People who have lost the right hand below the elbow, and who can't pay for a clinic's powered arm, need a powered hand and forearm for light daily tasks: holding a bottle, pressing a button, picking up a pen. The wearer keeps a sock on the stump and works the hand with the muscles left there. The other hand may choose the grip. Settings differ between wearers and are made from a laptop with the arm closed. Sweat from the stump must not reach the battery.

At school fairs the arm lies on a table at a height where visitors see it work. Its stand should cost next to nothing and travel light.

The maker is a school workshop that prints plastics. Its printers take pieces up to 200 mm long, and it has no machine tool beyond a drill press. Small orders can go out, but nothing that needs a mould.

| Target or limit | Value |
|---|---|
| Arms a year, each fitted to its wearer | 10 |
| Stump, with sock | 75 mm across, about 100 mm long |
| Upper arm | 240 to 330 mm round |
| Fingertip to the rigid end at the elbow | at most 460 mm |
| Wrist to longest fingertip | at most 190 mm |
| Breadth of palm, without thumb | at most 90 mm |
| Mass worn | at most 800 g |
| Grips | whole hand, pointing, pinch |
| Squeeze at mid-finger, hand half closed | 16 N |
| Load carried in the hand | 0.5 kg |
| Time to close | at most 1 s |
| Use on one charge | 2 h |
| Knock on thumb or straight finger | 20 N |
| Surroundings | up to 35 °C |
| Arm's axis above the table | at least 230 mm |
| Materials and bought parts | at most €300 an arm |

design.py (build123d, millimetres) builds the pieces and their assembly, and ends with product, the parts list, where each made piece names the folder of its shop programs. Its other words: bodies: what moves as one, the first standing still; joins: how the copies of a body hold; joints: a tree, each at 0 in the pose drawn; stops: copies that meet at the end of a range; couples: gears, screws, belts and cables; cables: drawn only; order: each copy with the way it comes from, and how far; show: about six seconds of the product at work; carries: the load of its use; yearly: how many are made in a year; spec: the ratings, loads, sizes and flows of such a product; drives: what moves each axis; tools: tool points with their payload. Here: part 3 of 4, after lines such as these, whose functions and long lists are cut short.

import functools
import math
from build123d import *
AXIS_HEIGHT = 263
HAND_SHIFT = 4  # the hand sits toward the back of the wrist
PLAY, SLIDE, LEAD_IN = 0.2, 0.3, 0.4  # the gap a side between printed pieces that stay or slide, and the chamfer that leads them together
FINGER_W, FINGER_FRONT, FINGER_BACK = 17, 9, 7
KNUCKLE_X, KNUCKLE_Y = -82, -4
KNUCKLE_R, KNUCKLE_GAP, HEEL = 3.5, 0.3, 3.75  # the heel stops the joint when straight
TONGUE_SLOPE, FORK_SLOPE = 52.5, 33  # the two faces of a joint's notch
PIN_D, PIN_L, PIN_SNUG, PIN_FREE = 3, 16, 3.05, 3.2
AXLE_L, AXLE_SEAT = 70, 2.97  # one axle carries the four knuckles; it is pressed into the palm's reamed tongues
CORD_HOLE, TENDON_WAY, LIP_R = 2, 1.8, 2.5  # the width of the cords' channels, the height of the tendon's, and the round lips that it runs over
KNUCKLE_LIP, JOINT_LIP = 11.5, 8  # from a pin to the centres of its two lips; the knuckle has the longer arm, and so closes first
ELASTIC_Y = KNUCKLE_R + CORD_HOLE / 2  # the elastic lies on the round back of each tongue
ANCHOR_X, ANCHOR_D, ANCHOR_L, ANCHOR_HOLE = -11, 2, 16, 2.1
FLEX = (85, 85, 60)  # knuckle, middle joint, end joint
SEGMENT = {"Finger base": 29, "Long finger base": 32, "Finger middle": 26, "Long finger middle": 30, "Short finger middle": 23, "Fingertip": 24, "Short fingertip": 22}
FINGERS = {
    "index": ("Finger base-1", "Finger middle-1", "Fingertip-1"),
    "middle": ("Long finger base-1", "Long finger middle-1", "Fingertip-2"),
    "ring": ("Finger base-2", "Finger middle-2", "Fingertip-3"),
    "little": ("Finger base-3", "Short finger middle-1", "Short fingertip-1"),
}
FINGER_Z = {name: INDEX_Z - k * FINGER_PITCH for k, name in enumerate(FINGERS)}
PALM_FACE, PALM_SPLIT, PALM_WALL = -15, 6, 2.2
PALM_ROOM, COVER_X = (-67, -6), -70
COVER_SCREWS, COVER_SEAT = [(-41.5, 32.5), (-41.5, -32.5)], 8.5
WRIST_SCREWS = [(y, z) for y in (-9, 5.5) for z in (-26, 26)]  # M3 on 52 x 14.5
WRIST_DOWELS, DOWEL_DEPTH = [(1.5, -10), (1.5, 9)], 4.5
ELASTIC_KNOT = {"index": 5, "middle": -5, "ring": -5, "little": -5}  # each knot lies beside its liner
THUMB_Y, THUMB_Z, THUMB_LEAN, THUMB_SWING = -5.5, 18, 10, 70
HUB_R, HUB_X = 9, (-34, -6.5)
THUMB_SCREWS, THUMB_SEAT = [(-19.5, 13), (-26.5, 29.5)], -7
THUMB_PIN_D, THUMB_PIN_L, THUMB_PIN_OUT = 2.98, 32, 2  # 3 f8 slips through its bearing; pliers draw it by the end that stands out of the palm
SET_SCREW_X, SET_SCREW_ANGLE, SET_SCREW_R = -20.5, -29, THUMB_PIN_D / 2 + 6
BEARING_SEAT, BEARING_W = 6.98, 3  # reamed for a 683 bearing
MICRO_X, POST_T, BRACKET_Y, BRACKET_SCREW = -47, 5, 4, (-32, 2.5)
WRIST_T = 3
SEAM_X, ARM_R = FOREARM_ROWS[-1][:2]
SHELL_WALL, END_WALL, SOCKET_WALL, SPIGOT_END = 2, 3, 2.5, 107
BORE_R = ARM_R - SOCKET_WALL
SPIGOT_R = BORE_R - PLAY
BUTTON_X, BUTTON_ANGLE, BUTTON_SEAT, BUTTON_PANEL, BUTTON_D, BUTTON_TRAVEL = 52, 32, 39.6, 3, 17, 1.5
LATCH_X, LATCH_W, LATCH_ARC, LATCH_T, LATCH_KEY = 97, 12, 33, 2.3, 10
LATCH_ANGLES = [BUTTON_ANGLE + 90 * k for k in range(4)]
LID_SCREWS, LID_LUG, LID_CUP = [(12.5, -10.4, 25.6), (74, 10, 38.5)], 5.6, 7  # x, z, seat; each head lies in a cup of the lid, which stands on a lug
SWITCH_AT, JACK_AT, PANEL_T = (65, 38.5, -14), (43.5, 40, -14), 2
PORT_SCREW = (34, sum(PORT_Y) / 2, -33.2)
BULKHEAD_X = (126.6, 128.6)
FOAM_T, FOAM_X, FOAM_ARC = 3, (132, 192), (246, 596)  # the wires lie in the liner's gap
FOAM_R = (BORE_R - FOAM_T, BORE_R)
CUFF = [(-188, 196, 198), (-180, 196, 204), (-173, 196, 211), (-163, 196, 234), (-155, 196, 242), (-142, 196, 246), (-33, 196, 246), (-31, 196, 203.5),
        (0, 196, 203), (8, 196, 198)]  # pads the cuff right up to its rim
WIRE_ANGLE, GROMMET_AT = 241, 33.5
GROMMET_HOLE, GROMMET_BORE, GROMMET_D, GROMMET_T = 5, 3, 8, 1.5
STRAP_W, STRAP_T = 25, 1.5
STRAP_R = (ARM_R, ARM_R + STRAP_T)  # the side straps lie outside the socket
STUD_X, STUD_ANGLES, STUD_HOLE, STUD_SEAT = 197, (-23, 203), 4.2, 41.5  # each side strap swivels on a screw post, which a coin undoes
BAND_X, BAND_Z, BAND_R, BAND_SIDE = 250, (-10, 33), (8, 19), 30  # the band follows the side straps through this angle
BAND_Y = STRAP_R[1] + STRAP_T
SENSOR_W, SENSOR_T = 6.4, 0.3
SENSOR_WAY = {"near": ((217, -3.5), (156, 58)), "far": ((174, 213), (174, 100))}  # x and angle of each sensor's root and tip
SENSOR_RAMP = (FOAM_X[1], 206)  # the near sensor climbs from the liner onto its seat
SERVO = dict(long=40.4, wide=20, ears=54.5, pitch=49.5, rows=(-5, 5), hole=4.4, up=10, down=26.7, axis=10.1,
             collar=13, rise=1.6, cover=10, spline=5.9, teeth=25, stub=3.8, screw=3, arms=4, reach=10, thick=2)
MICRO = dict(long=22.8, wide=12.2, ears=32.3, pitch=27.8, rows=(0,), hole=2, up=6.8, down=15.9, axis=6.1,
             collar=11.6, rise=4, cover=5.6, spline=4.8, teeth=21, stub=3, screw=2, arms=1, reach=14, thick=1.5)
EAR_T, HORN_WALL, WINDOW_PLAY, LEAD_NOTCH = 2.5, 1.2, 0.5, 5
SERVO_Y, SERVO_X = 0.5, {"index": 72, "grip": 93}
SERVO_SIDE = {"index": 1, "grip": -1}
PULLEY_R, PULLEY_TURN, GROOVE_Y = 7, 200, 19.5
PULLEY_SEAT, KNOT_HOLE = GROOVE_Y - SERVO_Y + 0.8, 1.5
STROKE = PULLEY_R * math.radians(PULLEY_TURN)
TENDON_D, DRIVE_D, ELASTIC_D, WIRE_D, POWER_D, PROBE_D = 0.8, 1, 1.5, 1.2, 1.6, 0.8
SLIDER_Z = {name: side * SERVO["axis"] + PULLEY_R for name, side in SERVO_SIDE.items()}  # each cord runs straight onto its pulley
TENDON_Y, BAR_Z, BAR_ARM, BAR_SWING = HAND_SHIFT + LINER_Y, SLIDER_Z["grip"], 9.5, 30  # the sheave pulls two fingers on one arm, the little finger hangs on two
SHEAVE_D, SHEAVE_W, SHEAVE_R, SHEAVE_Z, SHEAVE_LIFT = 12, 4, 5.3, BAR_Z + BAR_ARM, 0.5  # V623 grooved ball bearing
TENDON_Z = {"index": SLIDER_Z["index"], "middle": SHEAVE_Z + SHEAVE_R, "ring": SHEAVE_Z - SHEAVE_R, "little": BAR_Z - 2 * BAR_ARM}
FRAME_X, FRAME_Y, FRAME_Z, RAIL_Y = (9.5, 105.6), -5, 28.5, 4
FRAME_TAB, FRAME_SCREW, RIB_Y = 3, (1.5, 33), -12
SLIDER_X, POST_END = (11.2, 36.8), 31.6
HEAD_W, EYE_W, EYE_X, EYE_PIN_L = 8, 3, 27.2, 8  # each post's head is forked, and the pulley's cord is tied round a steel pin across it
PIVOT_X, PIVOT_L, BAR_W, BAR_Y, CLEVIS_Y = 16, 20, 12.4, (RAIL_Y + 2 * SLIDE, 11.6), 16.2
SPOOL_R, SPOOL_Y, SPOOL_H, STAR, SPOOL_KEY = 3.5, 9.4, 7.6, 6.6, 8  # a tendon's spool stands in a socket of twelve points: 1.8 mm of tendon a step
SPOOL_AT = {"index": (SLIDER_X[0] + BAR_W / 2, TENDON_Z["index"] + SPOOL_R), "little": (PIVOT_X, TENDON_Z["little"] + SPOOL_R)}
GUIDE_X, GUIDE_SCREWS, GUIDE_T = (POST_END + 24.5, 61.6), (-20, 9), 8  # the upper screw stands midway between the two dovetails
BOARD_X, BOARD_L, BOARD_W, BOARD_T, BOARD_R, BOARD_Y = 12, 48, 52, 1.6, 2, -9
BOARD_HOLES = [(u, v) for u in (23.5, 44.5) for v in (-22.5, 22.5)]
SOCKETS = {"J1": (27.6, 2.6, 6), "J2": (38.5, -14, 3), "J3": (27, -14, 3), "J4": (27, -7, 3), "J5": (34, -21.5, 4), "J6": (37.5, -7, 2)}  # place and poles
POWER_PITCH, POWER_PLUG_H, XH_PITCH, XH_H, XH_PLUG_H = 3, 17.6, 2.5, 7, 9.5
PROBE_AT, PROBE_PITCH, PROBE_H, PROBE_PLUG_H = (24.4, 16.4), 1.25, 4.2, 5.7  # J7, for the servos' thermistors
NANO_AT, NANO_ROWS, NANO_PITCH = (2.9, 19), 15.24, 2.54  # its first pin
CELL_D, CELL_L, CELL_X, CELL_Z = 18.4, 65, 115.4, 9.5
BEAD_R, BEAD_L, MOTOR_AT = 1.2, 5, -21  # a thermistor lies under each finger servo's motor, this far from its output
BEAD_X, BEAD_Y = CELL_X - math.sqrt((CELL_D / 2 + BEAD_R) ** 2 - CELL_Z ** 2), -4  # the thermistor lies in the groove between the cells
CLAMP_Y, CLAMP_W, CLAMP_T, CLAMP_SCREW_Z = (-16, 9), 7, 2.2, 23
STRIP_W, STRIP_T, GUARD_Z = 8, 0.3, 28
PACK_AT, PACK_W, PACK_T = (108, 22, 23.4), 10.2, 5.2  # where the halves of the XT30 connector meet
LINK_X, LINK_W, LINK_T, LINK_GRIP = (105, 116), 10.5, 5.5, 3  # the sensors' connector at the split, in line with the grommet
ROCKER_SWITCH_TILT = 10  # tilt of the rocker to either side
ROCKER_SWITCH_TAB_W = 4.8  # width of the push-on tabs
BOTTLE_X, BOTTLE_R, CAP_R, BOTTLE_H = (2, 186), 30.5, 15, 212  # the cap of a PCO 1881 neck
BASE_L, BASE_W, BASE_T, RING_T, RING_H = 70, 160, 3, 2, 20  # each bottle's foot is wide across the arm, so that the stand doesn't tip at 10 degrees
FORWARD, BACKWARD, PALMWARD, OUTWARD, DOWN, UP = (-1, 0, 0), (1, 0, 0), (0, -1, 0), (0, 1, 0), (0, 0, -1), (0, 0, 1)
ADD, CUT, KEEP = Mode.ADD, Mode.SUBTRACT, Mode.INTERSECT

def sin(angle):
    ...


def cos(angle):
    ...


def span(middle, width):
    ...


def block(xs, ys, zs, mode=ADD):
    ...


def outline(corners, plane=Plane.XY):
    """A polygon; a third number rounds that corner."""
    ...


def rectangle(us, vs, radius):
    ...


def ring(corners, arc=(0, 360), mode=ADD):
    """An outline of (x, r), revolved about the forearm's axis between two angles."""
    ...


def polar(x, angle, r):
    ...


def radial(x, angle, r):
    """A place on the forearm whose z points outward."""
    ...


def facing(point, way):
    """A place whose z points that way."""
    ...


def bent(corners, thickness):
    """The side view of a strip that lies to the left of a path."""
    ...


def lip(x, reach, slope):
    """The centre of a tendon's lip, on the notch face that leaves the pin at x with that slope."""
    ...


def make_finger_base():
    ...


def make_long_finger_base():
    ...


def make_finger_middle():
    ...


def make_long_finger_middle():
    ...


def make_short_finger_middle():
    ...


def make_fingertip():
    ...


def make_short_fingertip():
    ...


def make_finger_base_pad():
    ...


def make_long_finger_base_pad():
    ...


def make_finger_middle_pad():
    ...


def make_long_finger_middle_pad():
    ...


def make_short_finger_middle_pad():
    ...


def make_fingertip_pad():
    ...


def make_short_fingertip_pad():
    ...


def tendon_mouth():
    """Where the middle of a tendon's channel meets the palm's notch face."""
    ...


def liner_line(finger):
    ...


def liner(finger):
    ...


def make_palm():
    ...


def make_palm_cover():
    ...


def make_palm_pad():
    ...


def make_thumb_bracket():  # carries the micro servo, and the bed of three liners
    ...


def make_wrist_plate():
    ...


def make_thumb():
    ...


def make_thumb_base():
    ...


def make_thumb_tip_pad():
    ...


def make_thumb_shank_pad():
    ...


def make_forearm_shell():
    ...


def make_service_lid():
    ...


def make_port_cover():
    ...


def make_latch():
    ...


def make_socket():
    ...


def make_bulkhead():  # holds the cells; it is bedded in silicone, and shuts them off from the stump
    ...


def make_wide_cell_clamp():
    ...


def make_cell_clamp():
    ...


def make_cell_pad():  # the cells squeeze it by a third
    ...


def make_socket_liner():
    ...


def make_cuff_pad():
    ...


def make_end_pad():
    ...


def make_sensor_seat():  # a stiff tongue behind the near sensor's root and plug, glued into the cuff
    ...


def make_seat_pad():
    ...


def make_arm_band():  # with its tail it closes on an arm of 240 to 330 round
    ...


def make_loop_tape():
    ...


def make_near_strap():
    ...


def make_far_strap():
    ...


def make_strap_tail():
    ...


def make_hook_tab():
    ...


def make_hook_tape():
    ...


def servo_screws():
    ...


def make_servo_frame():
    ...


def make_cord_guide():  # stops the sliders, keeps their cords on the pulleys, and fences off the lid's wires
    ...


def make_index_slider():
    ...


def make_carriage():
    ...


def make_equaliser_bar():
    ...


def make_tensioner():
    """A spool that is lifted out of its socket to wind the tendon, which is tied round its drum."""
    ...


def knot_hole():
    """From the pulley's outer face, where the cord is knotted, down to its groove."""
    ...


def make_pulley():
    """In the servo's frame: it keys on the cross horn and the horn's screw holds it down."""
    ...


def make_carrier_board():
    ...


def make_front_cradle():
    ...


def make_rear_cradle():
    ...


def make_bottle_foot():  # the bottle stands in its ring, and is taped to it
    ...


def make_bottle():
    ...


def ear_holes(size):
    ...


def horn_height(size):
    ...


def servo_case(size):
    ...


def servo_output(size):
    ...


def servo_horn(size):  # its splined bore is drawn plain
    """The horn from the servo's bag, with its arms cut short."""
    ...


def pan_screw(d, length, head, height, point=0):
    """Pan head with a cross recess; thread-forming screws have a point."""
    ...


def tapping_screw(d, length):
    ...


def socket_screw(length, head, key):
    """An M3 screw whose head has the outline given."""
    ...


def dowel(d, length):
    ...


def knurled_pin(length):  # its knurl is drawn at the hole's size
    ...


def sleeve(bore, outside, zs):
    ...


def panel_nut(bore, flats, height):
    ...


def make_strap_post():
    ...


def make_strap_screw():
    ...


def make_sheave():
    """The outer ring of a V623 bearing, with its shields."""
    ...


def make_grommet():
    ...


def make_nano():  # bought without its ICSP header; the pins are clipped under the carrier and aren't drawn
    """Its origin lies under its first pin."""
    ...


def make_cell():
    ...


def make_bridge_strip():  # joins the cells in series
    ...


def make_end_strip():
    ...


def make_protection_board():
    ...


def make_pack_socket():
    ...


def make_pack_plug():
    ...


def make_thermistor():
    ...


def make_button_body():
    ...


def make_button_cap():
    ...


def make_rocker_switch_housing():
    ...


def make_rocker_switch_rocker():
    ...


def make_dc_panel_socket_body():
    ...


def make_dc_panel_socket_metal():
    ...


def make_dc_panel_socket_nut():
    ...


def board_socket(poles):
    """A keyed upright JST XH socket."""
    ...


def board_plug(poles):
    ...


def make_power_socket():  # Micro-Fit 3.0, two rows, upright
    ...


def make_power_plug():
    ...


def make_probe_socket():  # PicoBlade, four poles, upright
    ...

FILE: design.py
def make_probe_plug():
    with BuildPart() as plug:
        block(span(0, 5.5), span(0, 2.1), (1.2, PROBE_PLUG_H))
        block(span(0, 1.1), (0, 1.6), (2, PROBE_PLUG_H))
    return plug.part


def make_link_socket():
    """The half of the sensors' connector that stays with the socket; its mouth lies at x = 0."""
    with BuildPart() as socket:
        block((0, LINK_X[1] - LINK_X[0]), span(0, LINK_W), span(0, LINK_T))
        block((0, 5), span(0, LINK_W - 1.4), span(0, LINK_T - 1.4), CUT)
        block((0, 4), span(0, 1.2), (0, -LINK_T), CUT)
    return socket.part


def make_link_plug():
    with BuildPart() as plug:
        block((-LINK_GRIP, 5), span(0, LINK_W - 1.5), span(0, LINK_T - 1.5))
        block((-LINK_GRIP, 1 - LINK_GRIP), span(0, LINK_W), span(0, LINK_T - 1.5))
        block((-LINK_GRIP, 4), span(0, 1.1), (0, -LINK_T / 2))
    return plug.part


def sensor_place(share, side, r):
    """A place on a sensor, which follows the liner round from its plug; x runs along it."""
    root, tip = SENSOR_WAY[side]
    x, angle = (a + share * (b - a) for a, b in zip(root, tip))
    slope = math.degrees(math.atan2(FOAM_R[0] * math.radians(tip[1] - root[1]), tip[0] - root[0]))
    return radial(x, angle, r) * Rot(0, 0, slope)


def flex_sensor(side):
    (low, high), inside = SENSOR_RAMP, FOAM_R[0] - SENSOR_T
    angles = [angle for _, angle in SENSOR_WAY[side]]
    with BuildPart() as sensor:
        loft([outline(rectangle(span(0, SENSOR_W), (-2, 5), 0.1), Plane(sensor_place(k / 8, side, FOAM_R[0]) * Plane.YZ.location)) for k in range(9)])
        ring(bent([(FOAM_X[0], inside), (low + 1, inside, 8), (high - 2, BORE_R, 8), (230, BORE_R)], SENSOR_T), (min(angles) - 10, max(angles) + 10), KEEP)
    return sensor.part


def make_sensor_plug():
    with BuildPart() as plug:
        block((-14, 0), span(0, 5.1), (0, 2.5))
        for y in (-1.27, 1.27):
            block((-9, -6), span(y, 1.4), (2, 2.5), CUT)
    return plug.part


# ---------------------------------------------------------------- places

ARM = Pos(0, 0, AXIS_HEIGHT)
HAND = ARM * Pos(0, HAND_SHIFT, 0)
THUMB = HAND * Pos(0, THUMB_Y, THUMB_Z) * Rot(THUMB_LEAN, 0, 0)
MICRO_AT = HAND * Plane((MICRO_X, THUMB_Y, THUMB_Z), x_dir=(0, 0, 1), z_dir=(1, 0, 0)).location
MICRO_HORN = MICRO_AT * Rot(0, 0, THUMB_LEAN)
SERVO_AT = {name: ARM * Plane((x, SERVO_Y, SERVO_SIDE[name] * SERVO["axis"]), x_dir=(0, 0, SERVO_SIDE[name]), z_dir=(0, 1, 0)).location for name, x in SERVO_X.items()}
HORN_AT = {name: place * Rot(0, 0, 90 - 90 * SERVO_SIDE[name]) for name, place in SERVO_AT.items()}
BOARD = ARM * facing((BOARD_X, BOARD_Y, 0), (0, -1, 0))
BUTTON = ARM * radial(BUTTON_X, BUTTON_ANGLE, BUTTON_SEAT)
SWITCH, JACK = ARM * facing(SWITCH_AT, (0, 1, 0)), ARM * facing(JACK_AT, (0, 1, 0))
NEAR_PLUG = ARM * sensor_place(0, "near", BORE_R + 0.1) * Rot(0, 0, 17)
FAR_PLUG = ARM * sensor_place(0, "far", FOAM_R[0]) * Rot(0, -9, 0)
PROBE = BOARD * Pos(*PROBE_AT, BOARD_T)
LINK = ARM * radial(LINK_X[0], WIRE_ANGLE, GROMMET_AT)
BEAD_AT = {name: place * facing((MOTOR_AT, 0, -SERVO["down"] - BEAD_R), BACKWARD) for name, place in SERVO_AT.items()}
SHEAVE = ARM * facing((PIVOT_X, TENDON_Y, SHEAVE_Z), OUTWARD)
SPOOLS = {finger: ARM * facing((x, SPOOL_Y, z), OUTWARD) for finger, (x, z) in SPOOL_AT.items()}


def kind(copy):
    return copy.rpartition("-")[0]


def pad_of(copy):
    return f"{kind(copy)} pad-{copy.rpartition('-')[2]}"

SEGMENT_AT = {copy: HAND * Pos(KNUCKLE_X - sum(SEGMENT[kind(c)] for c in copies[:k]), KNUCKLE_Y, FINGER_Z[finger])
              for finger, copies in FINGERS.items() for k, copy in enumerate(copies)}


def on_fingers(name, piece, place=Location()):
    return [at * place * piece for copy, at in SEGMENT_AT.items() if kind(copy) == name]


def on_board(ref):
    return BOARD * Pos(*SOCKETS[ref][:2], BOARD_T)


def upright(y):
    """Where a flat piece that is drawn in (x, z) lies, with its underside at y."""
    return ARM * facing((0, y, 0), PALMWARD)


if __name__ == "__main__":
    PAD_AT = facing((0, -FINGER_FRONT, 0), PALMWARD)
    pin, anchor, insert, latch = knurled_pin(PIN_L), dowel(ANCHOR_D, ANCHOR_L), sleeve(3, 4, (-4, 0)), make_latch()
    case, output, horn, pulley, spool = servo_case(SERVO), servo_output(SERVO), servo_horn(SERVO), make_pulley(), make_tensioner()
    short, small, guide_screw, ear_screw = tapping_screw(2.2, 6.5), tapping_screw(2.2, 9.5), tapping_screw(2.2, 13), tapping_screw(1.7, 7)
    cover_screw, frame_screw, servo_screw = tapping_screw(2.9, 13), tapping_screw(2.9, 9.5), tapping_screw(3.5, 13)
    cap_screw = socket_screw(10, [(1.5, 0), (2.75, 0), (2.75, 3, 0.3)], 2.5)
    latch_screw = socket_screw(10, [(1.5, -1.86), (3.36, 0)], 2)
    spool_screw, eye_pin, bead = socket_screw(12, [(1.5, 0), (2.85, 0), (2.85, 1.65, 1.2)], 2), dowel(ANCHOR_D, EYE_PIN_L), make_thermistor()
    pulley_screw, wrist_dowel, strap_screw = pan_screw(3, 8, 5.6, 2.4), dowel(PIN_D, 10), make_strap_screw()
    cell, end_strip, post, plug, bottle, foot = make_cell(), make_end_strip(), make_strap_post(), make_sensor_plug(), make_bottle(), make_bottle_foot()
    servo_socket, servo_plug = board_socket(3), board_plug(3)
    CLAMP_X = CELL_X - CELL_D / 2

    assembly = Compound(children=[
        HAND * make_palm(),  # Palm-1
        HAND * make_palm_cover(),  # Palm cover-1
        HAND * facing((0, PALM_FACE, 0), PALMWARD) * make_palm_pad(),  # Palm pad-1
        *[HAND * facing((x, COVER_SEAT, z), OUTWARD) * cover_screw for x, z in COVER_SCREWS],  # Cover screw
        *[HAND * facing((0, y, z), BACKWARD) * insert for y, z in WRIST_SCREWS],  # Wrist insert
        HAND * liner("index"),  # Index liner-1
        HAND * liner("middle"),  # Middle liner-1
        HAND * liner("ring"),  # Ring liner-1
        HAND * liner("little"),  # Little liner-1
        *on_fingers("Finger base", make_finger_base()),  # Finger base
        *on_fingers("Long finger base", make_long_finger_base()),  # Long finger base
        *on_fingers("Finger middle", make_finger_middle()),  # Finger middle
        *on_fingers("Long finger middle", make_long_finger_middle()),  # Long finger middle
        *on_fingers("Short finger middle", make_short_finger_middle()),  # Short finger middle
        *on_fingers("Fingertip", make_fingertip()),  # Fingertip
        *on_fingers("Short fingertip", make_short_fingertip()),  # Short fingertip
        *on_fingers("Finger base", make_finger_base_pad(), PAD_AT),  # Finger base pad
        *on_fingers("Long finger base", make_long_finger_base_pad(), PAD_AT),  # Long finger base pad
        *on_fingers("Finger middle", make_finger_middle_pad(), PAD_AT),  # Finger middle pad
        *on_fingers("Long finger middle", make_long_finger_middle_pad(), PAD_AT),  # Long finger middle pad
        *on_fingers("Short finger middle", make_short_finger_middle_pad(), PAD_AT),  # Short finger middle pad
        *on_fingers("Fingertip", make_fingertip_pad()),  # Fingertip pad
        *on_fingers("Short fingertip", make_short_fingertip_pad()),  # Short fingertip pad
        *[SEGMENT_AT[copy] * Pos(0, 0, -PIN_L / 2) * pin for copies in FINGERS.values() for copy in copies[1:]],  # Joint pin
        HAND * Pos(KNUCKLE_X, KNUCKLE_Y, (FINGER_Z["index"] + FINGER_Z["little"] - AXLE_L) / 2) * dowel(PIN_D, AXLE_L),  # Knuckle axle-1
        *[SEGMENT_AT[tip] * Pos(ANCHOR_X, 0, -ANCHOR_L / 2) * anchor for _, _, tip in FINGERS.values()],  # Anchor pin
        THUMB * make_thumb(),  # Thumb-1
        THUMB * make_thumb_base(),  # Thumb base-1
        THUMB * Plane.XZ.location * make_thumb_tip_pad(),  # Thumb tip pad-1
        THUMB * Plane((HUB_X[0], 0, 0), x_dir=PALMWARD, z_dir=FORWARD).location * make_thumb_shank_pad(),  # Thumb shank pad-1
        *[THUMB * facing((x, THUMB_SEAT, z), PALMWARD) * small for x, z in THUMB_SCREWS],  # Thumb screw
        THUMB * radial(SET_SCREW_X, SET_SCREW_ANGLE, SET_SCREW_R) * insert,  # Thumb insert-1
        THUMB * radial(SET_SCREW_X, SET_SCREW_ANGLE, SET_SCREW_R) * socket_screw(6, [(1.5, 0)], 1.5),  # Set screw-1
        THUMB * facing((THUMB_PIN_OUT, 0, 0), FORWARD) * dowel(THUMB_PIN_D, THUMB_PIN_L),  # Thumb pin-1
        THUMB * facing((0, 0, 0), FORWARD) * sleeve(PIN_D, 4.3, (0, BEARING_W)),  # Bearing inner ring-1
        THUMB * facing((0, 0, 0), FORWARD) * sleeve(4.4, 7, (0, BEARING_W)),  # Bearing outer ring-1
        HAND * make_thumb_bracket(),  # Thumb bracket-1
        HAND * facing((BRACKET_SCREW[0], PALM_SPLIT, BRACKET_SCREW[1]), OUTWARD) * short,  # Bracket screw-1
        MICRO_AT * servo_case(MICRO),  # Micro servo case-1
        MICRO_HORN * servo_output(MICRO),  # Micro servo output-1
        MICRO_HORN * servo_horn(MICRO),  # Micro servo horn-1
        MICRO_HORN * Pos(0, 0, horn_height(MICRO)) * pan_screw(2, 4, 4, 1.6),  # Horn screw-1
        *[MICRO_AT * Pos(x, y, EAR_T) * ear_screw for x, y in ear_holes(MICRO)],  # Micro servo screw
        ARM * make_wrist_plate(),  # Wrist plate-1
        *[HAND * facing((0.5 - DOWEL_DEPTH, y, z), BACKWARD) * wrist_dowel for y, z in WRIST_DOWELS],  # Wrist dowel
        *[HAND * facing((WRIST_T + END_WALL, y, z), BACKWARD) * cap_screw for y, z in WRIST_SCREWS],  # Wrist screw
        ARM * make_forearm_shell(),  # Forearm shell-1
        BUTTON * make_button_body(),  # Button body-1
        BUTTON * make_button_cap(),  # Button cap-1
        BUTTON * Pos(0, 0, -BUTTON_PANEL - 2.5) * panel_nut(12, 14, 2.5),  # Button nut-1
        ARM * make_service_lid(),  # Service lid-1
        *[ARM * facing((x, seat, z), OUTWARD) * short for x, z, seat in LID_SCREWS],  # Lid screw
        SWITCH * make_rocker_switch_housing(),  # Main switch housing-1
        SWITCH * make_rocker_switch_rocker(),  # Main switch rocker-1
        JACK * make_dc_panel_socket_body(),  # Charging socket-1
        JACK * make_dc_panel_socket_metal(),  # Charging socket contacts-1
        JACK * make_dc_panel_socket_nut(),  # Charging socket nut-1
        ARM * make_port_cover(),  # Port cover-1
        ARM * facing(PORT_SCREW, DOWN) * short,  # Port screw-1
        ARM * make_servo_frame(),  # Servo frame-1
        *[ARM * facing((FRAME_X[1], FRAME_SCREW[0], way * FRAME_SCREW[1]), BACKWARD) * frame_screw for way in (-1, 1)],  # Frame screw
        *[at * case for at in SERVO_AT.values()],  # Servo case
        *[at * output for at in HORN_AT.values()],  # Servo output
        *[at * horn for at in HORN_AT.values()],  # Servo horn
        *[at * pulley for at in HORN_AT.values()],  # Pulley
        *[at * Pos(0, 0, PULLEY_SEAT) * pulley_screw for at in HORN_AT.values()],  # Pulley screw
        *[ARM * facing((x, SERVO_Y + EAR_T, z), OUTWARD) * servo_screw for x, z in servo_screws()],  # Servo screw
        ARM * make_index_slider(),  # Index slider-1
        ARM * make_carriage(),  # Carriage-1
        *[ARM * Pos(EYE_X, GROOVE_Y, z - EYE_PIN_L / 2) * eye_pin for z in SLIDER_Z.values()],  # Cord pin
        ARM * make_equaliser_bar(),  # Equaliser bar-1
        ARM * facing((PIVOT_X, SERVO_Y + 2 * SLIDE, BAR_Z), OUTWARD) * knurled_pin(PIVOT_L),  # Pivot pin-1
        SHEAVE * Pos(0, 0, -SHEAVE_W / 2) * sleeve(3, 4, (-5.7, 0)),  # Pivot insert-1
        SHEAVE * sleeve(3, 5, span(0, SHEAVE_W)),  # Sheave inner ring-1
        SHEAVE * make_sheave(),  # Sheave outer ring-1
        SHEAVE * Pos(0, 0, SHEAVE_W / 2) * cap_screw,  # Pivot screw-1
        *[at * insert for at in SPOOLS.values()],  # Tensioner insert
        *[at * spool for at in SPOOLS.values()],  # Tensioner
        *[at * Pos(0, 0, SPOOL_H) * spool_screw for at in SPOOLS.values()],  # Tensioner screw
        ARM * make_cord_guide(),  # Cord guide-1
        *[ARM * facing((sum(GUIDE_X) / 2, RAIL_Y + GUIDE_T, z), OUTWARD) * guide_screw for z in GUIDE_SCREWS],  # Guide screw
        BOARD * make_carrier_board(),  # Carrier board-1
        *[BOARD * Pos(u, v, BOARD_T) * small for u, v in BOARD_HOLES],  # Board screw
        BOARD * Pos(*NANO_AT, BOARD_T) * make_nano(),  # Nano-1
        on_board("J1") * make_power_socket(),  # Power socket-1
        on_board("J1") * make_power_plug(),  # Power plug-1
        *[on_board(ref) * servo_socket for ref in ("J2", "J3", "J4")],  # Servo socket
        *[on_board(ref) * servo_plug for ref in ("J2", "J3", "J4")],  # Servo plug
        on_board("J5") * board_socket(4),  # Sensor socket-1
        on_board("J5") * board_plug(4),  # Sensor lead plug-1
        on_board("J6") * board_socket(2),  # Button socket-1
        on_board("J6") * board_plug(2),  # Button plug-1
        PROBE * make_probe_socket(),  # Probe socket-1
        PROBE * make_probe_plug(),  # Probe plug-1
        ARM * make_bulkhead(),  # Bulkhead-1
        ARM * facing(polar(BULKHEAD_X[1] - GROMMET_T / 2, WIRE_ANGLE, GROMMET_AT), BACKWARD) * make_grommet(),  # Grommet-1
        ARM * facing((BULKHEAD_X[0], 0, 0), FORWARD) * make_cell_pad(),  # Cell pad-1
        *[ARM * facing((CELL_X, -way * CELL_L / 2, way * CELL_Z), (0, way, 0)) * cell for way in (1, -1)],  # Cell
        ARM * facing((CELL_X, CELL_L / 2, 0), OUTWARD) * make_bridge_strip(),  # Bridge strip-1
        *[ARM * facing((CELL_X, -CELL_L / 2, way * CELL_Z), PALMWARD) * Rot(0, 0, 90 - 90 * way) * end_strip for way in (1, -1)],  # End strip
        ARM * facing((CLAMP_X, CLAMP_Y[0], 0), FORWARD) * make_wide_cell_clamp(),  # Wide cell clamp-1
        ARM * facing((CLAMP_X, CLAMP_Y[1], 0), FORWARD) * make_cell_clamp(),  # Cell clamp-1
        *[ARM * facing((CLAMP_X - CLAMP_T, y, way * CLAMP_SCREW_Z), FORWARD) * small for y in CLAMP_Y for way in (-1, 1)],  # Clamp screw
        ARM * Pos(CELL_X + 1, 0, GUARD_Z) * make_protection_board(),  # Protection board-1
        ARM * Pos(PACK_AT) * make_pack_socket(),  # Pack socket-1
        ARM * Pos(PACK_AT) * make_pack_plug(),  # Pack plug-1
        LINK * make_link_socket(),  # Link socket-1
        LINK * make_link_plug(),  # Link plug-1
        *[at * bead for at in (ARM * facing((BEAD_X, BEAD_Y, 0), OUTWARD), *BEAD_AT.values())],  # Thermistor
        ARM * make_socket(),  # Socket-1
        *[ARM * radial(LATCH_X, angle, 0) * latch for angle in LATCH_ANGLES],  # Latch
        *[ARM * radial(LATCH_X, angle, SPIGOT_R - 0.1) * insert for angle in LATCH_ANGLES],  # Latch insert
        *[ARM * radial(LATCH_X, angle, ARM_R + LATCH_T) * latch_screw for angle in LATCH_ANGLES],  # Latch screw
        ARM * make_socket_liner(),  # Socket liner-1
        ARM * make_cuff_pad(),  # Cuff pad-1
        ARM * facing((BULKHEAD_X[1], 0, 0), BACKWARD) * make_end_pad(),  # End pad-1
        ARM * facing((BAND_X, 0, 0), BACKWARD) * make_arm_band(),  # Arm band-1
        ARM * facing((BAND_X, 0, 0), BACKWARD) * make_loop_tape(),  # Loop tape-1
        ARM * make_near_strap(),  # Near strap-1
        ARM * make_far_strap(),  # Far strap-1
        upright(-BAND_Y) * make_strap_tail(),  # Strap tail-1
        upright(-BAND_Y - STRAP_T) * make_hook_tab(),  # Hook tab-1
        upright(-BAND_Y) * make_hook_tape(),  # Hook tape-1
        *[ARM * radial(STUD_X, angle, STRAP_R[1]) * Rot(180, 0, 0) * post for angle in STUD_ANGLES],  # Strap post
        *[ARM * radial(STUD_X, angle, STUD_SEAT) * strap_screw for angle in STUD_ANGLES],  # Strap screw
        ARM * make_sensor_seat(),  # Sensor seat-1
        ARM * make_seat_pad(),  # Seat pad-1
        ARM * flex_sensor("near"),  # Near sensor-1
        NEAR_PLUG * plug,  # Near sensor plug-1
        ARM * flex_sensor("far"),  # Far sensor-1
        FAR_PLUG * plug,  # Far sensor plug-1
        ARM * make_front_cradle(),  # Front cradle-1
        ARM * make_rear_cradle(),  # Rear cradle-1
        *[Pos(x, 0, 0) * foot for x in BOTTLE_X],  # Bottle foot
        *[Pos(x, 0, BASE_T) * bottle for x in BOTTLE_X],  # Bottle
    ])


# ---------------------------------------------------------------- product

def point(place, *xyz):
    return [round(v, 3) for v in (place * Pos(*xyz)).position]


def copies(name, *numbers):
    return [f"{name}-{n}" for n in numbers]


def several(name, count):
    return copies(name, *range(1, count + 1))


def made(name, material, finish, **more):
    return {name: {"folder": name.lower().replace(" ", "_"), "material": material, "finish": finish, **more}}


def bought(name, what, finish=None, material=None, grams=None, **more):
    known = {"finish": finish, "material": material, "grams": grams}
    return {name: {"bought": what, **{key: value for key, value in known.items() if value}, **more}}


def thread(d, pitch, zs, male=False):
    return [{"male": male, "d": d, "pitch": pitch, "from": [0, 0, zs[0]], "to": [0, 0, zs[1]]}]


def servo_parts(name, size, what, horn, grams, pitch):
    top = horn_height(size) - HORN_WALL
    return (bought(f"{name} case", what, "black plastic", "pa6, glass-filled", grams[0])
            | bought(f"{name} output", what, "brass", "brass", grams[1], threads=thread(size["screw"], pitch, (top, top - size["stub"] - 1)))
            | bought(f"{name} horn", horn, "white plastic", "pom", grams[2]))


def connector(socket, plug, what, finish="white plastic", grams=0.4):
    return bought(socket, what, finish, "pa66", grams) | bought(plug, what, finish, "pa66", grams)


WHITE, BLACK, BLUE = "white plastic", "black plastic", "#2f6fc4 plastic"
PIECES = {}
for name in SEGMENT:
    PIECES |= made(name, "PLA", WHITE) | made(f"{name} pad", "rubber", "black rubber")
for name in ("Thumb", "Thumb base", "Wrist plate"):
    PIECES |= made(name, "PLA", WHITE)
for name in ("Palm", "Palm cover", "Thumb bracket"):  # ABS bears the servo's heat
    PIECES |= made(name, "ABS", WHITE)
for name in ("Forearm shell", "Service lid", "Port cover", "Socket", "Bulkhead", "Cell clamp", "Wide cell clamp"):  # PETG bears 70 C, more than the finger servos may reach
    PIECES |= made(name, "PETG", WHITE)
PIECES |= made("Pulley", "PETG", BLUE)
for name in ("Index slider", "Carriage", "Equaliser bar", "Tensioner"):  # sintered nylon slides well, and bears the servos' stall in every direction
    PIECES |= made(name, "PA12", BLUE)
for name in ("Servo frame", "Cord guide"):
    PIECES |= made(name, "PA12", WHITE)
PIECES |= made("Sensor seat", "PA12", BLACK)
for name in ("Latch", "Front cradle", "Rear cradle", "Bottle foot"):
    PIECES |= made(name, "PETG", BLACK)
for name in ("Palm pad", "Thumb tip pad", "Thumb shank pad"):
    PIECES |= made(name, "rubber", "black rubber")
for name in ("Socket liner", "Cuff pad", "Seat pad", "End pad", "Cell pad"):
    PIECES |= made(name, "foam", "black foam")
for name in ("Arm band", "Near strap", "Far strap", "Strap tail", "Hook tab"):
    PIECES |= made(name, "fabric", "black fabric")
PIECES |= made("Carrier board", "FR4", "green plastic")
for name, what in {
        "Anchor pin": "ISO2338 2x16", "Cord pin": "ISO2338 2x8", "Wrist dowel": "ISO2338 3x10",
        "Wrist insert": "INSERT M3x4", "Thumb insert": "INSERT M3x4", "Latch insert": "INSERT M3x4", "Wrist screw": "ISO4762 M3x10", "Pulley screw": "ISO7045 M3x8", "Horn screw": "ISO7045 M2x4",
        "Cover screw": "TAPPING 2.9x13", "Frame screw": "TAPPING 2.9x9.5", "Servo screw": "TAPPING 3.5x13",
        "Bracket screw": "TAPPING 2.2x6.5", "Micro servo screw": "TAPPING 1.7x7", "Lid screw": "TAPPING 2.2x6.5", "Port screw": "TAPPING 2.2x6.5",
        "Pivot insert": "INSERT M3x5.7", "Pivot screw": "ISO4762 M3x10", "Tensioner insert": "INSERT M3x4", "Tensioner screw": "ISO7380 M3x12",
        "Guide screw": "TAPPING 2.2x13", "Board screw": "TAPPING 2.2x9.5", "Clamp screw": "TAPPING 2.2x9.5",
        "Bearing inner ring": "BEARING 683", "Bearing outer ring": "BEARING 683"}.items():
    PIECES |= bought(name, what)
for name, what in {"Latch screw": "ISO10642 M3x10", "Thumb screw": "TAPPING 2.2x9.5", "Set screw": "ISO4026 M3x6"}.items():
    PIECES |= bought(name, what, "blackened steel")
for finger in FINGERS:
    PIECES |= bought(f"{finger.capitalize()} liner", "PTFE tube 3 x 2, cut to length", "#d9e6ee plastic", "PTFE", 0.7, flexible=True)
PUSH_BUTTON, ROCKER = "panel push button 12 mm, momentary, domed, 1 A", "rectangular rocker switch 21 x 15, cut-out 19.2 x 13, 1-pole, 6 A"
JACK_NAME, SCREW_POST = "DC barrel socket, panel 3.5 x 1.35, M8, 12 V 1 A", "screw post M3, barrel 4 x 3, flat heads 9, stainless"
SHEAVE_NAME = "grooved ball bearing V623ZZ, 3 x 12 x 4"
NEAR_FLEX, FAR_FLEX = "flex sensor 74 mm, 25 kOhm, with 2-pin plug", "flex sensor 74 mm, 10 kOhm, with 2-pin plug"
PIECES |= (
    servo_parts("Servo", SERVO, "hobby servo standard 60 g, digital, 270 deg, 2 N m", "cross horn, 25 teeth, arms cut to 10", (58.8, 1.2, 1), 0.5)
    | servo_parts("Micro servo", MICRO, "hobby servo micro 13 g, metal gears, 0.18 N m", "single horn, 21 teeth, arm cut to 14", (12.7, 0.7, 0.3), 0.4)
    | bought("Button body", PUSH_BUTTON, BLACK, "pa66", 2.5, threads=thread(12, 0.75, (0, -9), True))
    | bought("Button cap", PUSH_BUTTON, "#3a3d48 plastic", "pa66", 0.5)
    | bought("Button nut", PUSH_BUTTON, "nickel", "brass", 1.2, threads=thread(12, 0.75, (0, 2.5)))
    | bought("Main switch housing", ROCKER, BLACK, "pa66", 2.8) | bought("Main switch rocker", ROCKER, BLACK, "pa66", 0.9)
    | bought("Charging socket", JACK_NAME, BLACK, "pa6, glass-filled", 0.79, threads=thread(8, 0.75, (-12, 0), True))
    | bought("Charging socket contacts", JACK_NAME, "nickel", "brass, nickel-plated", 0.18)
    | bought("Charging socket nut", JACK_NAME, "nickel", "brass, nickel-plated", 0.62, threads=thread(8, 0.75, (-3.9, -2.1)))
    | bought("Strap post", SCREW_POST, "stainless steel", "stainless steel 304", 0.6, threads=thread(3, 0.5, (3, 0)))
    | bought("Strap screw", SCREW_POST, "stainless steel", "stainless steel 304", 0.6, threads=thread(3, 0.5, (0, 2.5), True))
    | bought("Loop tape", "hook-and-loop tape 25 mm, sew-on, loop side, cut to length", "black fabric", "fabric", 1.5)
    | bought("Hook tape", "hook-and-loop tape 38 mm, sew-on, hook side, cut to shape", "black fabric", "fabric", 0.4)
    | bought("Grommet", "rubber grommet for a 5 mm hole, 5 x 3, 1.5 mm panel", "black rubber", "rubber", 0.19, flexible=True)
    | bought("Sheave inner ring", SHEAVE_NAME, "steel", "bearing steel 100Cr6", 0.5) | bought("Sheave outer ring", SHEAVE_NAME, "steel", "bearing steel 100Cr6", 1.7)
    | bought("Knuckle axle", "ground shaft 3 h6 x 70, stainless", "stainless steel", "stainless steel 304", 3.9)
    | bought("Thumb pin", "ground shaft 3 f8 x 32, stainless", "stainless steel", "stainless steel 304", 1.8)
    | bought("Joint pin", "hinge pin for plastics 3 x 16, knurled to 3.2 at one end, stainless", "stainless steel", "stainless steel 304", 0.9)
    | bought("Pivot pin", "hinge pin for plastics 3 x 20, knurled to 3.2 at one end, stainless", "stainless steel", "stainless steel 304", 1.1)
    | bought("Nano", "Arduino Nano v3 module, 7 to 12 V, headers supplied loose", "#1c3f8c plastic", "FR4", 6)
    | connector("Power socket", "Power plug", "Micro-Fit 3.0 6-pin connector, two rows, latching, 5 A", BLACK, 1)
    | connector("Pack socket", "Pack plug", "XT30 2-pin connector, 15 A", "yellow plastic", 0.8)
    | connector("Servo socket", "Servo plug", "JST XH 3-pin connector, 3 A")
    | connector("Sensor socket", "Sensor lead plug", "JST XH 4-pin connector, 3 A")
    | connector("Button socket", "Button plug", "JST XH 2-pin connector, 3 A")
    | connector("Probe socket", "Probe plug", "PicoBlade 4-pin connector, upright, 1 A", grams=0.1)
    | connector("Link socket", "Link plug", "wire-to-wire 4-pin connector, 2 mm pitch, keyed, 2 A", grams=0.3)
    | bought("Cell", "lithium-ion cell 18650 in a steel can, 3.7 V 2.6 Ah, 10 A", "#6cc24a paint", "steel DC01", 46)
    | bought("Bridge strip", "battery tab 8 x 27, nickel-plated steel", "nickel", "steel DC01")
    | bought("End strip", "battery tab 8 x 12, nickel-plated steel", "nickel", "steel DC01")
    | bought("Protection board", "BMS module for a 2S lithium battery, protection and balancing, 7.4 V 8 A", "#1c3f8c plastic", "FR4", 3)
    | bought("Thermistor", "NTC thermistor 10 kOhm", BLACK, "epoxy", 0.1)
    | bought("Near sensor", NEAR_FLEX, "#e39a2d plastic", "polyimide", 0.3, flexible=True) | bought("Near sensor plug", NEAR_FLEX, BLACK, "pa66", 0.3)
    | bought("Far sensor", FAR_FLEX, "#8a5a3c plastic", "polyimide", 0.3, flexible=True) | bought("Far sensor plug", FAR_FLEX, BLACK, "pa66", 0.3)
    | bought("Bottle", "PET bottle of drinking water 500 ml, full, wrapped in black tape", BLACK, "PET", 520))

BODIES = {"arm": []}
JOINTS, COUPLES, STOPS, JOINS = [], [], [], []
for n, name in enumerate(SERVO_X, 1):
    slider = {"index": "Index slider-1", "grip": "Carriage-1"}[name]
    BODIES[f"{name} pulley"] = [f"{piece}-{n}" for piece in ("Servo output", "Servo horn", "Pulley", "Pulley screw")]
    BODIES[f"{name} slider"] = [slider]
    JOINTS += [{"name": f"{name} pulley", "type": "hinge", "on": "arm", "moves": f"{name} pulley", "at": point(SERVO_AT[name], 0, 0, 14),
                "axis": [0, 1, 0], "range": [0, PULLEY_TURN]},
               {"name": f"{name} slider", "type": "slide", "on": "arm", "moves": f"{name} slider", "at": point(ARM, PIVOT_X, RAIL_Y, SLIDER_Z[name]),
                "axis": [1, 0, 0], "range": [0, STROKE]}]
    COUPLES.append({"follows": f"{name} slider", "drive": f"{name} pulley", "ratio": STROKE / PULLEY_TURN, "cable": True})
    STOPS += [{"joint": f"{name} slider", "at": 0, "between": [slider, "Servo frame-1"]}, {"joint": f"{name} slider", "at": STROKE, "between": [slider, "Cord guide-1"]}]
BODIES |= {"button": ["Button cap-1"], "main switch": ["Main switch rocker-1"]}
BODIES["index slider"] += ["Tensioner insert-1", "Tensioner-1", "Tensioner screw-1", "Cord pin-1"]
BODIES["grip slider"] += ["Pivot pin-1", "Cord pin-2"]
BODIES["equaliser"] = ["Equaliser bar-1", "Pivot insert-1", "Sheave inner ring-1", "Pivot screw-1", "Tensioner insert-2", "Tensioner-2", "Tensioner screw-2"]
BODIES["sheave"] = ["Sheave outer ring-1"]
BODIES["thumb"] = ["Thumb-1", "Thumb base-1", "Thumb tip pad-1", "Thumb shank pad-1", *several("Thumb screw", 2), "Thumb insert-1", "Set screw-1", "Thumb pin-1",
                   "Bearing inner ring-1", "Micro servo output-1", "Micro servo horn-1", "Horn screw-1"]
# The sheave shares the pull between the middle and ring fingers, and the bar between those two and the little finger, 2 to 1, so that each takes a third.
# Once the carriage has left the wrist, the little finger may lead or lag the others by 14 mm of tendon.
JOINTS += [{"name": "equaliser", "type": "hinge", "on": "grip slider", "moves": "equaliser", "at": point(ARM, PIVOT_X, 8, BAR_Z), "axis": [0, 1, 0],
            "range": [-BAR_SWING, BAR_SWING], "holds_by": "load", "after": {"grip pulley": PULLEY_TURN / 2}},
           {"name": "sheave", "type": "hinge", "on": "equaliser", "moves": "sheave", "at": point(SHEAVE, 0, 0, 0), "axis": [0, 1, 0]},
           {"name": "button", "type": "slide", "on": "arm", "moves": "button", "at": point(BUTTON, 0, 0, 3), "axis": polar(0, BUTTON_ANGLE, -1), "range": [0, BUTTON_TRAVEL]},
           {"name": "main switch", "type": "hinge", "on": "arm", "moves": "main switch", "at": point(SWITCH, 0, 0, 1), "axis": [0, 0, -1], "range": [0, 2 * ROCKER_SWITCH_TILT]},
           {"name": "thumb", "type": "hinge", "on": "arm", "moves": "thumb", "at": point(THUMB, -20, 0, 0), "axis": [1, 0, 0], "range": [0, THUMB_SWING]}]
STOPS += [*[{"joint": "equaliser", "at": way * BAR_SWING, "between": ["Equaliser bar-1", "Carriage-1"]} for way in (-1, 1)],
          *[{"joint": "thumb", "at": at, "between": ["Thumb-1", "Palm-1"]} for at in (0, THUMB_SWING)]]
for f, (finger, segments) in enumerate(FINGERS.items()):
    parent, before, drive = "arm", "Palm-1", "index" if finger == "index" else "grip"
    for k, (copy, link, joint) in enumerate(zip(segments, ("base", "middle", "tip"), ("knuckle", "middle joint", "end joint"))):
        body, joint, pins = f"{finger} {link}", f"{finger} {joint}", [f"Joint pin-{2 * f + k}"] if k else []
        BODIES[body] = [copy, pad_of(copy), *pins]
        JOINS += [[pad_of(copy), copy, "glue"], *[[pin, copy, "press"] for pin in pins]]
        JOINTS.append({"name": joint, "type": "hinge", "on": parent, "moves": body, "at": point(SEGMENT_AT[copy], 0, 0, 0), "axis": [0, 0, 1], "range": [0, FLEX[k]]})
        COUPLES.append({"follows": joint, "drive": f"{drive} slider", "ratio": FLEX[k] / STROKE, "cable": True})
        STOPS.append({"joint": joint, "at": 0, "between": [copy, before]})
        parent, before = body, copy
    STOPS.append({"joint": f"{finger} end joint", "at": FLEX[2], "between": [segments[2], segments[1]]})
    BODIES[parent].append(f"Anchor pin-{f + 1}")
    JOINS += [[f"Anchor pin-{f + 1}", before, "glue"]]
JOINS += [
    ["Knuckle axle-1", "Palm-1", "press"], ["Pivot pin-1", "Carriage-1", "press"], ["Cord pin-1", "Index slider-1", "glue"], ["Cord pin-2", "Carriage-1", "glue"],
    ["Tensioner insert-1", "Index slider-1", "press"], *[[copy, "Equaliser bar-1", "press"] for copy in ("Tensioner insert-2", "Pivot insert-1")],
    ["Palm pad-1", "Palm-1", "glue"], ["Thumb tip pad-1", "Thumb-1", "glue"], ["Thumb shank pad-1", "Thumb-1", "glue"],
    ["Bearing outer ring-1", "Palm-1", "press"],  # the wrist plate shuts the bearing in
    ["Thumb insert-1", "Thumb base-1", "press"], *[[copy, "Palm-1", "press"] for copy in several("Wrist insert", 4)],
    *[[copy, "Forearm shell-1", "press"] for copy in several("Latch insert", 4)],  # all inserts are knurled and melted in
    *[[copy, "Wrist plate-1", "glue"] for copy in several("Wrist dowel", 2)], ["Main switch housing-1", "Service lid-1", "snap"],
    *[[copy, "Carrier board-1", "solder"] for copy in ("Nano-1", "Power socket-1", *several("Servo socket", 3), "Sensor socket-1", "Button socket-1", "Probe socket-1")],
    *[[strip, f"Cell-{n}", "weld"] for n in (1, 2) for strip in ("Bridge strip-1", f"End strip-{n}")],  # spot welds under insulating paper, which isn't drawn
    ["Protection board-1", "Bulkhead-1", "glue"], ["Thermistor-1", "Cell-1", "glue"],
    *[[f"Thermistor-{n + 1}", f"Servo case-{n}", "glue"] for n in (1, 2)],
    *[[copy, "Socket-1", "glue"] for copy in several("Strap screw", 2)],
    ["Pack socket-1", "Bulkhead-1", "glue"], ["Link socket-1", "Bulkhead-1", "glue"], ["Cell pad-1", "Bulkhead-1", "glue"],
    ["Bulkhead-1", "Socket-1", "glue"], ["Grommet-1", "Bulkhead-1", "glue"],  # neutral silicone, which also fills the grommet round its wires
    ["Sensor seat-1", "Socket-1", "glue"], ["Seat pad-1", "Sensor seat-1", "glue"], ["Near sensor plug-1", "Sensor seat-1", "glue"],
    ["Socket liner-1", "Socket-1", "glue"], ["Cuff pad-1", "Socket-1", "glue"], ["End pad-1", "Bulkhead-1", "glue"],
    ["Near strap-1", "Arm band-1", "sew"], ["Far strap-1", "Arm band-1", "sew"], ["Strap tail-1", "Arm band-1", "sew"], ["Hook tab-1", "Strap tail-1", "sew"],
    ["Loop tape-1", "Arm band-1", "sew"], ["Hook tape-1", "Hook tab-1", "sew"],
    ["Near sensor-1", "Sensor seat-1", "glue"], *[[f"{side} sensor-1", "Socket liner-1", "glue"] for side in ("Near", "Far")],
    *[[f"Bottle foot-{n}", f"Bottle-{n}", "glue"] for n in (1, 2)],  # tape
    ["Front cradle-1", "Bottle-1", "glue"], ["Rear cradle-1", "Bottle-2", "glue"],
    ["Forearm shell-1", "Front cradle-1", "rests"], ["Socket-1", "Rear cradle-1", "rests"]]


def cable(d, finish, stops):
    """Stops are points round the wrist, or (body, point, direction); a missing direction follows the neighbours."""
    stops = [stop if isinstance(stop[0], str) else ("arm", stop, None) for stop in stops]
    points = [Vector(stop[1]) for stop in stops]
    through = []
    for k, (body, _, way) in enumerate(stops):
        legs = [(b - a).normalized() for a, b in zip(points[max(k - 1, 0):k + 1], points[max(k, 1):k + 2])]
        way = Vector(way) if way else sum(legs, Vector())
        through.append([body, point(ARM, *points[k]), [round(v, 3) for v in way.normalized()]])
    return {"d": d, "finish": finish, "through": through}


def spot(place, *xyz):
    return tuple((ARM.inverse() * place * Pos(*xyz)).position)


def tendon_in_finger(finger):
    """From the anchor pin in the tip, over each pair of lips, to the knuckle."""
    clear, stops = LIP_R + 0.6, []
    for link, copy, reach in zip(("tip", "middle", "base"), FINGERS[finger][::-1], (JOINT_LIP, JOINT_LIP, KNUCKLE_LIP)):
        length, (x, y) = SEGMENT[kind(copy)], lip(0, reach, -FORK_SLOPE)
        if link == "tip":
            places = [((ANCHOR_X, -1.5), -35), ((ANCHOR_X + 4, y + clear + 1.4), -22)]
        else:
            far_x, far_y = lip(-length, JOINT_LIP, TONGUE_SLOPE)
            places = [((1.4 - length, -KNUCKLE_R - 0.3), 18), (lip(-length, JOINT_LIP - clear - 0.1, TONGUE_SLOPE), 25), ((far_x, far_y + clear), 0)]
        places.append(((x, y + clear), -3 if link == "middle" else -13))
        stops += [(f"{finger} {link}", spot(SEGMENT_AT[copy], *at, 0), (cos(way), sin(way), 0)) for at, way in places]
    return stops

def tendon(finger):
    """Braided polyethylene line that breaks at 445 N, from the fingertip to its slider. The threading and knotting are hand work."""
    line, slider = liner_line(finger), "index slider" if finger == "index" else "grip slider"
    inside = [("arm", spot(HAND, *(line @ share)), tuple(line % share)) for share in (0, 0.15, 0.28, 0.42, 0.9, 1)]
    mouth = "arm", spot(HAND, *(tendon_mouth() + Vector(0, 0, FINGER_Z[finger]))), (cos(25), sin(25), 0)
    ends = [(body, (x, TENDON_Y, TENDON_Z[finger]), BACKWARD) for body, x in (("arm", WRIST_T + END_WALL), (slider, SLIDER_X[0] - 1))]
    return [*tendon_in_finger(finger), mouth, *inside, *ends]


def wrap(body, x, z, r, angles, rise=0):
    """A cord's way round a sheave or a spool, from its low side by the back."""
    return [(body, (x + r * sin(a), TENDON_Y + rise * k, z - r * cos(a)), (cos(a), 0, sin(a))) for k, a in enumerate(angles)]


def spool_tendon(finger, body):
    return cable(TENDON_D, "white fabric", [*tendon(finger), *wrap(body, *SPOOL_AT[finger], SPOOL_R + 0.1, range(0, 451, 90), 0.15)])  # its other turns aren't drawn


def loop_tendon():
    """One tendon runs from the ring finger round the sheave to the middle finger."""
    back = [(body, at, tuple(-Vector(way))) for body, at, way in tendon("middle")[::-1]]
    return cable(TENDON_D, "white fabric", [*tendon("ring"), *wrap("equaliser", PIVOT_X, SHEAVE_Z, SHEAVE_R, range(0, 181, 45)), *back])


def elastic(finger):
    """Shock cord, knotted inside the palm at 1.25 times its free length: about 3.5 N open and 6 N closed."""
    base, middle, tip = FINGERS[finger]
    stops = [(f"{finger} tip", spot(SEGMENT_AT[tip], ANCHOR_X, 2.2, 0), (0.3, 1, 0)), *[(f"{finger} tip", spot(SEGMENT_AT[tip], x, ELASTIC_Y, 0), BACKWARD) for x in (ANCHOR_X + 4, -3.8)]]
    for link, copy in (("middle", middle), ("base", base)):
        stops += [(f"{finger} {link}", spot(SEGMENT_AT[copy], x, ELASTIC_Y, 0), BACKWARD) for x in (-SEGMENT[kind(copy)], -4.4)]
    y, z = KNUCKLE_Y + ELASTIC_Y, FINGER_Z[finger]
    palm = [(KNUCKLE_X, y, z), (KNUCKLE_X + KNUCKLE_R + 2.3, y, z + ELASTIC_KNOT[finger] / 6), (PALM_ROOM[0] + 1, y, z + ELASTIC_KNOT[finger])]
    return cable(ELASTIC_D, "white rubber", [*stops, ("arm", spot(HAND, *palm[0]), BACKWARD), *[spot(HAND, *at) for at in palm[1:]]])


def drive_cord(name):
    """Braided polyethylene line that breaks at 1,100 N, and at about 500 N in a knot; a stalled servo pulls 214 N. A Palomar knot ties it round the slider's pin."""
    z, x = SLIDER_Z[name], SERVO_X[name]
    knot, mouth = map(Vector, knot_hole())
    eye = (ANCHOR_D + DRIVE_D) / 2 + 0.05
    return cable(DRIVE_D, "#18a080 fabric", [
        *[(f"{name} slider", (EYE_X + eye * sin(a), GROOVE_Y + eye * cos(a), z + 0.8 * (1 - a / 360)), (cos(a), -sin(a), 0)) for a in range(0, 361, 60)],  # its knot isn't drawn
        (f"{name} slider", (POST_END, GROOVE_Y, z), BACKWARD), *[("arm", (at, GROOVE_Y, z), BACKWARD) for at in (*GUIDE_X, x)],
        *[(f"{name} pulley", (x + PULLEY_R * sin(a), GROOVE_Y, z - PULLEY_R * (1 - cos(a))), (cos(a), 0, -sin(a))) for a in (35, 70)],
        *[(f"{name} pulley", spot(HORN_AT[name], *(mouth + (knot - mouth) * share)), (-0.35, 1, 0)) for share in (0.3, 1)]])


def into(ref, pole):
    """The end of a wire on a pole of a plug; the power plug has two rows of three."""
    if ref == "J1":
        return "arm", spot(on_board(ref), ((pole - 1) % 3 - 1) * POWER_PITCH, (0.5 - (pole - 1) // 3) * POWER_PITCH, POWER_PLUG_H), OUTWARD
    return "arm", spot(on_board(ref), (pole - (SOCKETS[ref][2] + 1) / 2) * XH_PITCH, 0, XH_PLUG_H), OUTWARD


def servo_lead(place, size, d, way, ref):
    """The three cores of a servo's flat lead, cut to length and crimped to a keyed plug: ground, supply and signal."""
    outlet = size["axis"], 0, 4 - size["down"]
    points = [Vector(stop) for stop in (spot(place, *outlet), *way, into(ref, 2)[1])]
    across = [place.y_axis.direction]
    for before, after in zip(points, points[2:]):
        run = (after - before).normalized()
        across.append((across[-1] - run * across[-1].dot(run)).normalized())
    cores = []
    for pole, colour in enumerate(("brown plastic", RED, "orange plastic"), 1):
        first, *middle = [tuple(at + side * (pole - 2) * math.copysign(d, across[-1].X)) for at, side in zip(points, across)]
        cores.append(cable(d, colour, [("arm", first, tuple(place.x_axis.direction)), *middle, into(ref, pole)]))
    return cores


def pad(y, way=BACKWARD):
    """A solder pad on the front edge of the protection board."""
    return "arm", (CELL_X - 3.5, y, GUARD_Z + 1.9), way


def cup(end, side):
    """A solder cup on the pack's (1) or the harness's (-1) half of the XT30; the plus side is 1."""
    x, y, z = PACK_AT
    return "arm", (x + (6.6 if end > 0 else -13.7), y + 2.5 * side, z), (end, 0, 0)


def sensor_tail(place, side):
    return "arm", spot(place, -14, 1.27 * side, 1.2), tuple(-place.x_axis.direction)


def link_pole(pole, rear):
    """The end of a wire on the sensors' connector: behind its fixed half, or before its plug."""
    return "arm", spot(LINK, LINK_X[1] - LINK_X[0] if rear else -LINK_GRIP, 2 * (pole - 2.5), 0), FORWARD


def probe_lead(pole):
    """A wire's stops before and after its bundle, from the plug at J7 to a servo's thermistor."""
    name, side = ("index", "grip")[(pole - 1) // 2], (0.5 - (pole - 1) % 2) * PROBE_D
    x, y, z = spot(BEAD_AT[name], 0, 0, BEAD_L / 2)
    way = SERVO_SIDE[name]
    lead = {"index": [(x - 1.5 + side, y, 4)], "grip": [(x - 15, y, 4 + side), (x - 5, y, -0.5 + side)]}[name]
    return DARK, [("arm", spot(PROBE, (pole - 2.5) * PROBE_PITCH, 0, PROBE_PLUG_H), PALMWARD)], [*lead, ("arm", (x + way * side, y, z), (0, 0, -way))]


def cell_probe_lead(side):
    """One of the two wires from the cells' thermistor, behind the clamp's wing, to its own pad on the protection board."""
    way = [(108, 2, 0.8 - side), (105.8, 2.8, 5.5), (105.6, 2.8, 9.5), (105.8, 2.6, 14), (106.6, 1.5, 21), (107, -2, 28.5)]
    return cable(PROBE_D, DARK, [("arm", (BEAD_X, BEAD_Y + BEAD_L / 2, -side), OUTWARD), *[(x, y + side, z) for x, y, z in way], pad(3 * side - 3)])


def side_by_side(d, corners, count):
    """The stops of two wires that run together along one way, or of four in two layers."""
    points = [Vector(corner) for corner in corners]
    legs = [(b - a).normalized() for a, b in zip(points, points[1:])]
    wires, across = [[] for _ in range(count)], Vector(0, 1, 0).cross(legs[0])
    for at, before, after in zip(points, [legs[0], *legs], [*legs, legs[-1]]):
        run = (before + after).normalized()
        across = (across - run * across.dot(run)).normalized()
        for k, wire in enumerate(wires):
            layer = k // 2 - 0.5 if count > 2 else 0
            wire.append(("arm", tuple(at + (across * (k % 2 - 0.5) + run.cross(across) * layer) * d), tuple(run)))
    return wires


def bundle(d, corners, ends):
    """Each wire of a bundle has its colour, and its own stops before and after."""
    return [cable(d, colour, [*before, *wire, *after]) for wire, (colour, before, after) in zip(side_by_side(d, corners, len(ends)), ends)]


def near_lead(k):
    """From the near sensor round the outside of the band, and between the liner and the cuff pad to the liner's gap. Worn, the loop is laid under the elbow."""
    side = 2 * k - 1
    loop = side_by_side(WIRE_D, [(238, -48.5, -8), (250, -50.5, -7.5), (265, -48.5, -2), (274, -28, 8), (276, 5, 10), (272, 35, 6), (262, 49.5, 3), (236, 50, 3), (216, 46, 9), (203, 39, 14)], 2)[k]
    groove = (FOAM_X[1] + CUFF[0][1]) / 2 + 0.65 * side
    return [sensor_tail(NEAR_PLUG, side), *loop, *[("arm", polar(groove, at, 39), polar(0, at + 90, 1)) for at in (174, 194, 214, 233 + side)],
            *[("arm", polar(x, WIRE_ANGLE + 2 + side, 39), FORWARD) for x in (187, 166)]]


def far_lead(side):
    return [sensor_tail(FAR_PLUG, side), ("arm", polar(167, WIRE_ANGLE - 2 + side, 39), FORWARD)]


def tab(x):
    """The end of a wire on a push-on tab of the main switch."""
    return "arm", (SWITCH_AT[0] + x, SWITCH_AT[1] - 18, SWITCH_AT[2] - ROCKER_SWITCH_TAB_W / 2), DOWN


RED, DARK, PALE = "red plastic", "black plastic", "#f0dcdc plastic"
# Rails: two 18650 cells, 7.4 V 2.6 Ah -> protection board (8 A, thermistor) -> XT30 -> J1 -> resettable 5 A fuse -> J1 -> main switch (6 A) -> J1.
#   The switch is the stop: it cuts every drive, and a light pull then opens the fingers.
#   7.4 V feeds the Nano, whose 5 V feeds the sensors; the converter on the carrier gives 5.5 V 5 A for the servos (2 + 2 + 0.8 A at stall).
#   Index servo: J2, pin D11, shunt on A2. Grip servo: J3, pin D10, shunt on A3. Thumb servo: J4, pin D9, shunt on A4. Each has its own driver and potentiometer, and no brake.
#   The program closes a servo only until its shunt shows the rated torque (0.7 A, or 0.3 A for the thumb). After 1 s it falls back to 0.15 A (0.05 A), frozen or not:
#   the losses in gears (60% pass) and cords (76%) now work for the grip, which stays at 0.7 x (0.6 x 0.76)^2 = 0.15 A. That is 1.7 W for both finger servos,
#   whose cases settle 24 K over the room even without the draught through the slots.
#   Their thermistors: J7, pins A5 and A6. From 50 C a servo gets no more than 0.15 A, and from 60 C no pulses, until it has cooled.
#   Flex sensors: the connector at the split, J5, pins A0 and A1. Button: J6, pin D12. Battery voltage: A7.
#   The charging socket takes an 8.4 V 1 A charger, and reaches the pack through J1, a resettable 1.5 A fuse and a diode.
# The leads' folds let the lid and the frame come out while still plugged in; the lid's lie beside the frame, behind the cord guide's fence.
# The socket draws back 70, which leaves a gap of 49 to pull the pack's and the sensors' plugs, and is then free.
# Thread ties the near sensor's leads to its seat; it isn't drawn
CABLES = [
    spool_tendon("index", "index slider"), loop_tendon(), spool_tendon("little", "equaliser"), *[elastic(finger) for finger in FINGERS], *[drive_cord(name) for name in SERVO_X],
    *servo_lead(SERVO_AT["index"], SERVO, 1.3, [(72.5, -25.5, 24), (72, -32, 22), (66.5, -31, 6), (60, -28, -6), (54, -24, -11.5)], "J2"),
    *servo_lead(SERVO_AT["grip"], SERVO, 1.3, [(91, -22, -22.5), (78, -21.5, -26), (59.5, -25, -21.5), (49.5, -28, -18.5), (43.5, -26.5, -16)], "J3"),
    *servo_lead(MICRO_AT, MICRO, 1.1, [(-62, -2.5, 28.5), (-65.5, -3.5, 27), (-64, -3, 15.5), (-65, -2, 1.5), (-61, -2.5, -6.5), (-50.5, -4, -11.5), (-33.5, -5, -11), (-17.5, -4, -8.5), (0, -3, -8),
                                       (6.5, -5, -8.5), (9.5, -10, -8.5), (10.5, -18, -5.5), (10, -21.5, 0), (11.5, -21, 13.5), (18, -21.5, 17), (22.5, -23.5, 12), (18, -24.5, -0.5), (15.5, -22.5, -12),
                                       (22, -22.5, -17), (28, -25, -12.5), (25, -27.5, 0), (23.5, -25.5, 12), (28.5, -24.5, 16.5), (33.5, -25.5, 14.5), (33.5, -28, 0), (36, -25.5, -5)], "J4"),
    *bundle(WIRE_D, [(53, -22, 7.5), (54, -25.5, 4), (61, -33.5, 5), (73.5, -34, 12), (89, -34.5, 12.5), (98, -34.5, 4.5), (95, -30, -0.5), (75.5, -33, 0), (61.5, -32.5, 0.5), (52.5, -26, -3.5)],
            [(colour, [spot(BUTTON, x, 0, -15.5)], [into("J6", pole)]) for x, pole, colour in ((2.5, 1, DARK), (-2.5, 2, "yellow plastic"))]),
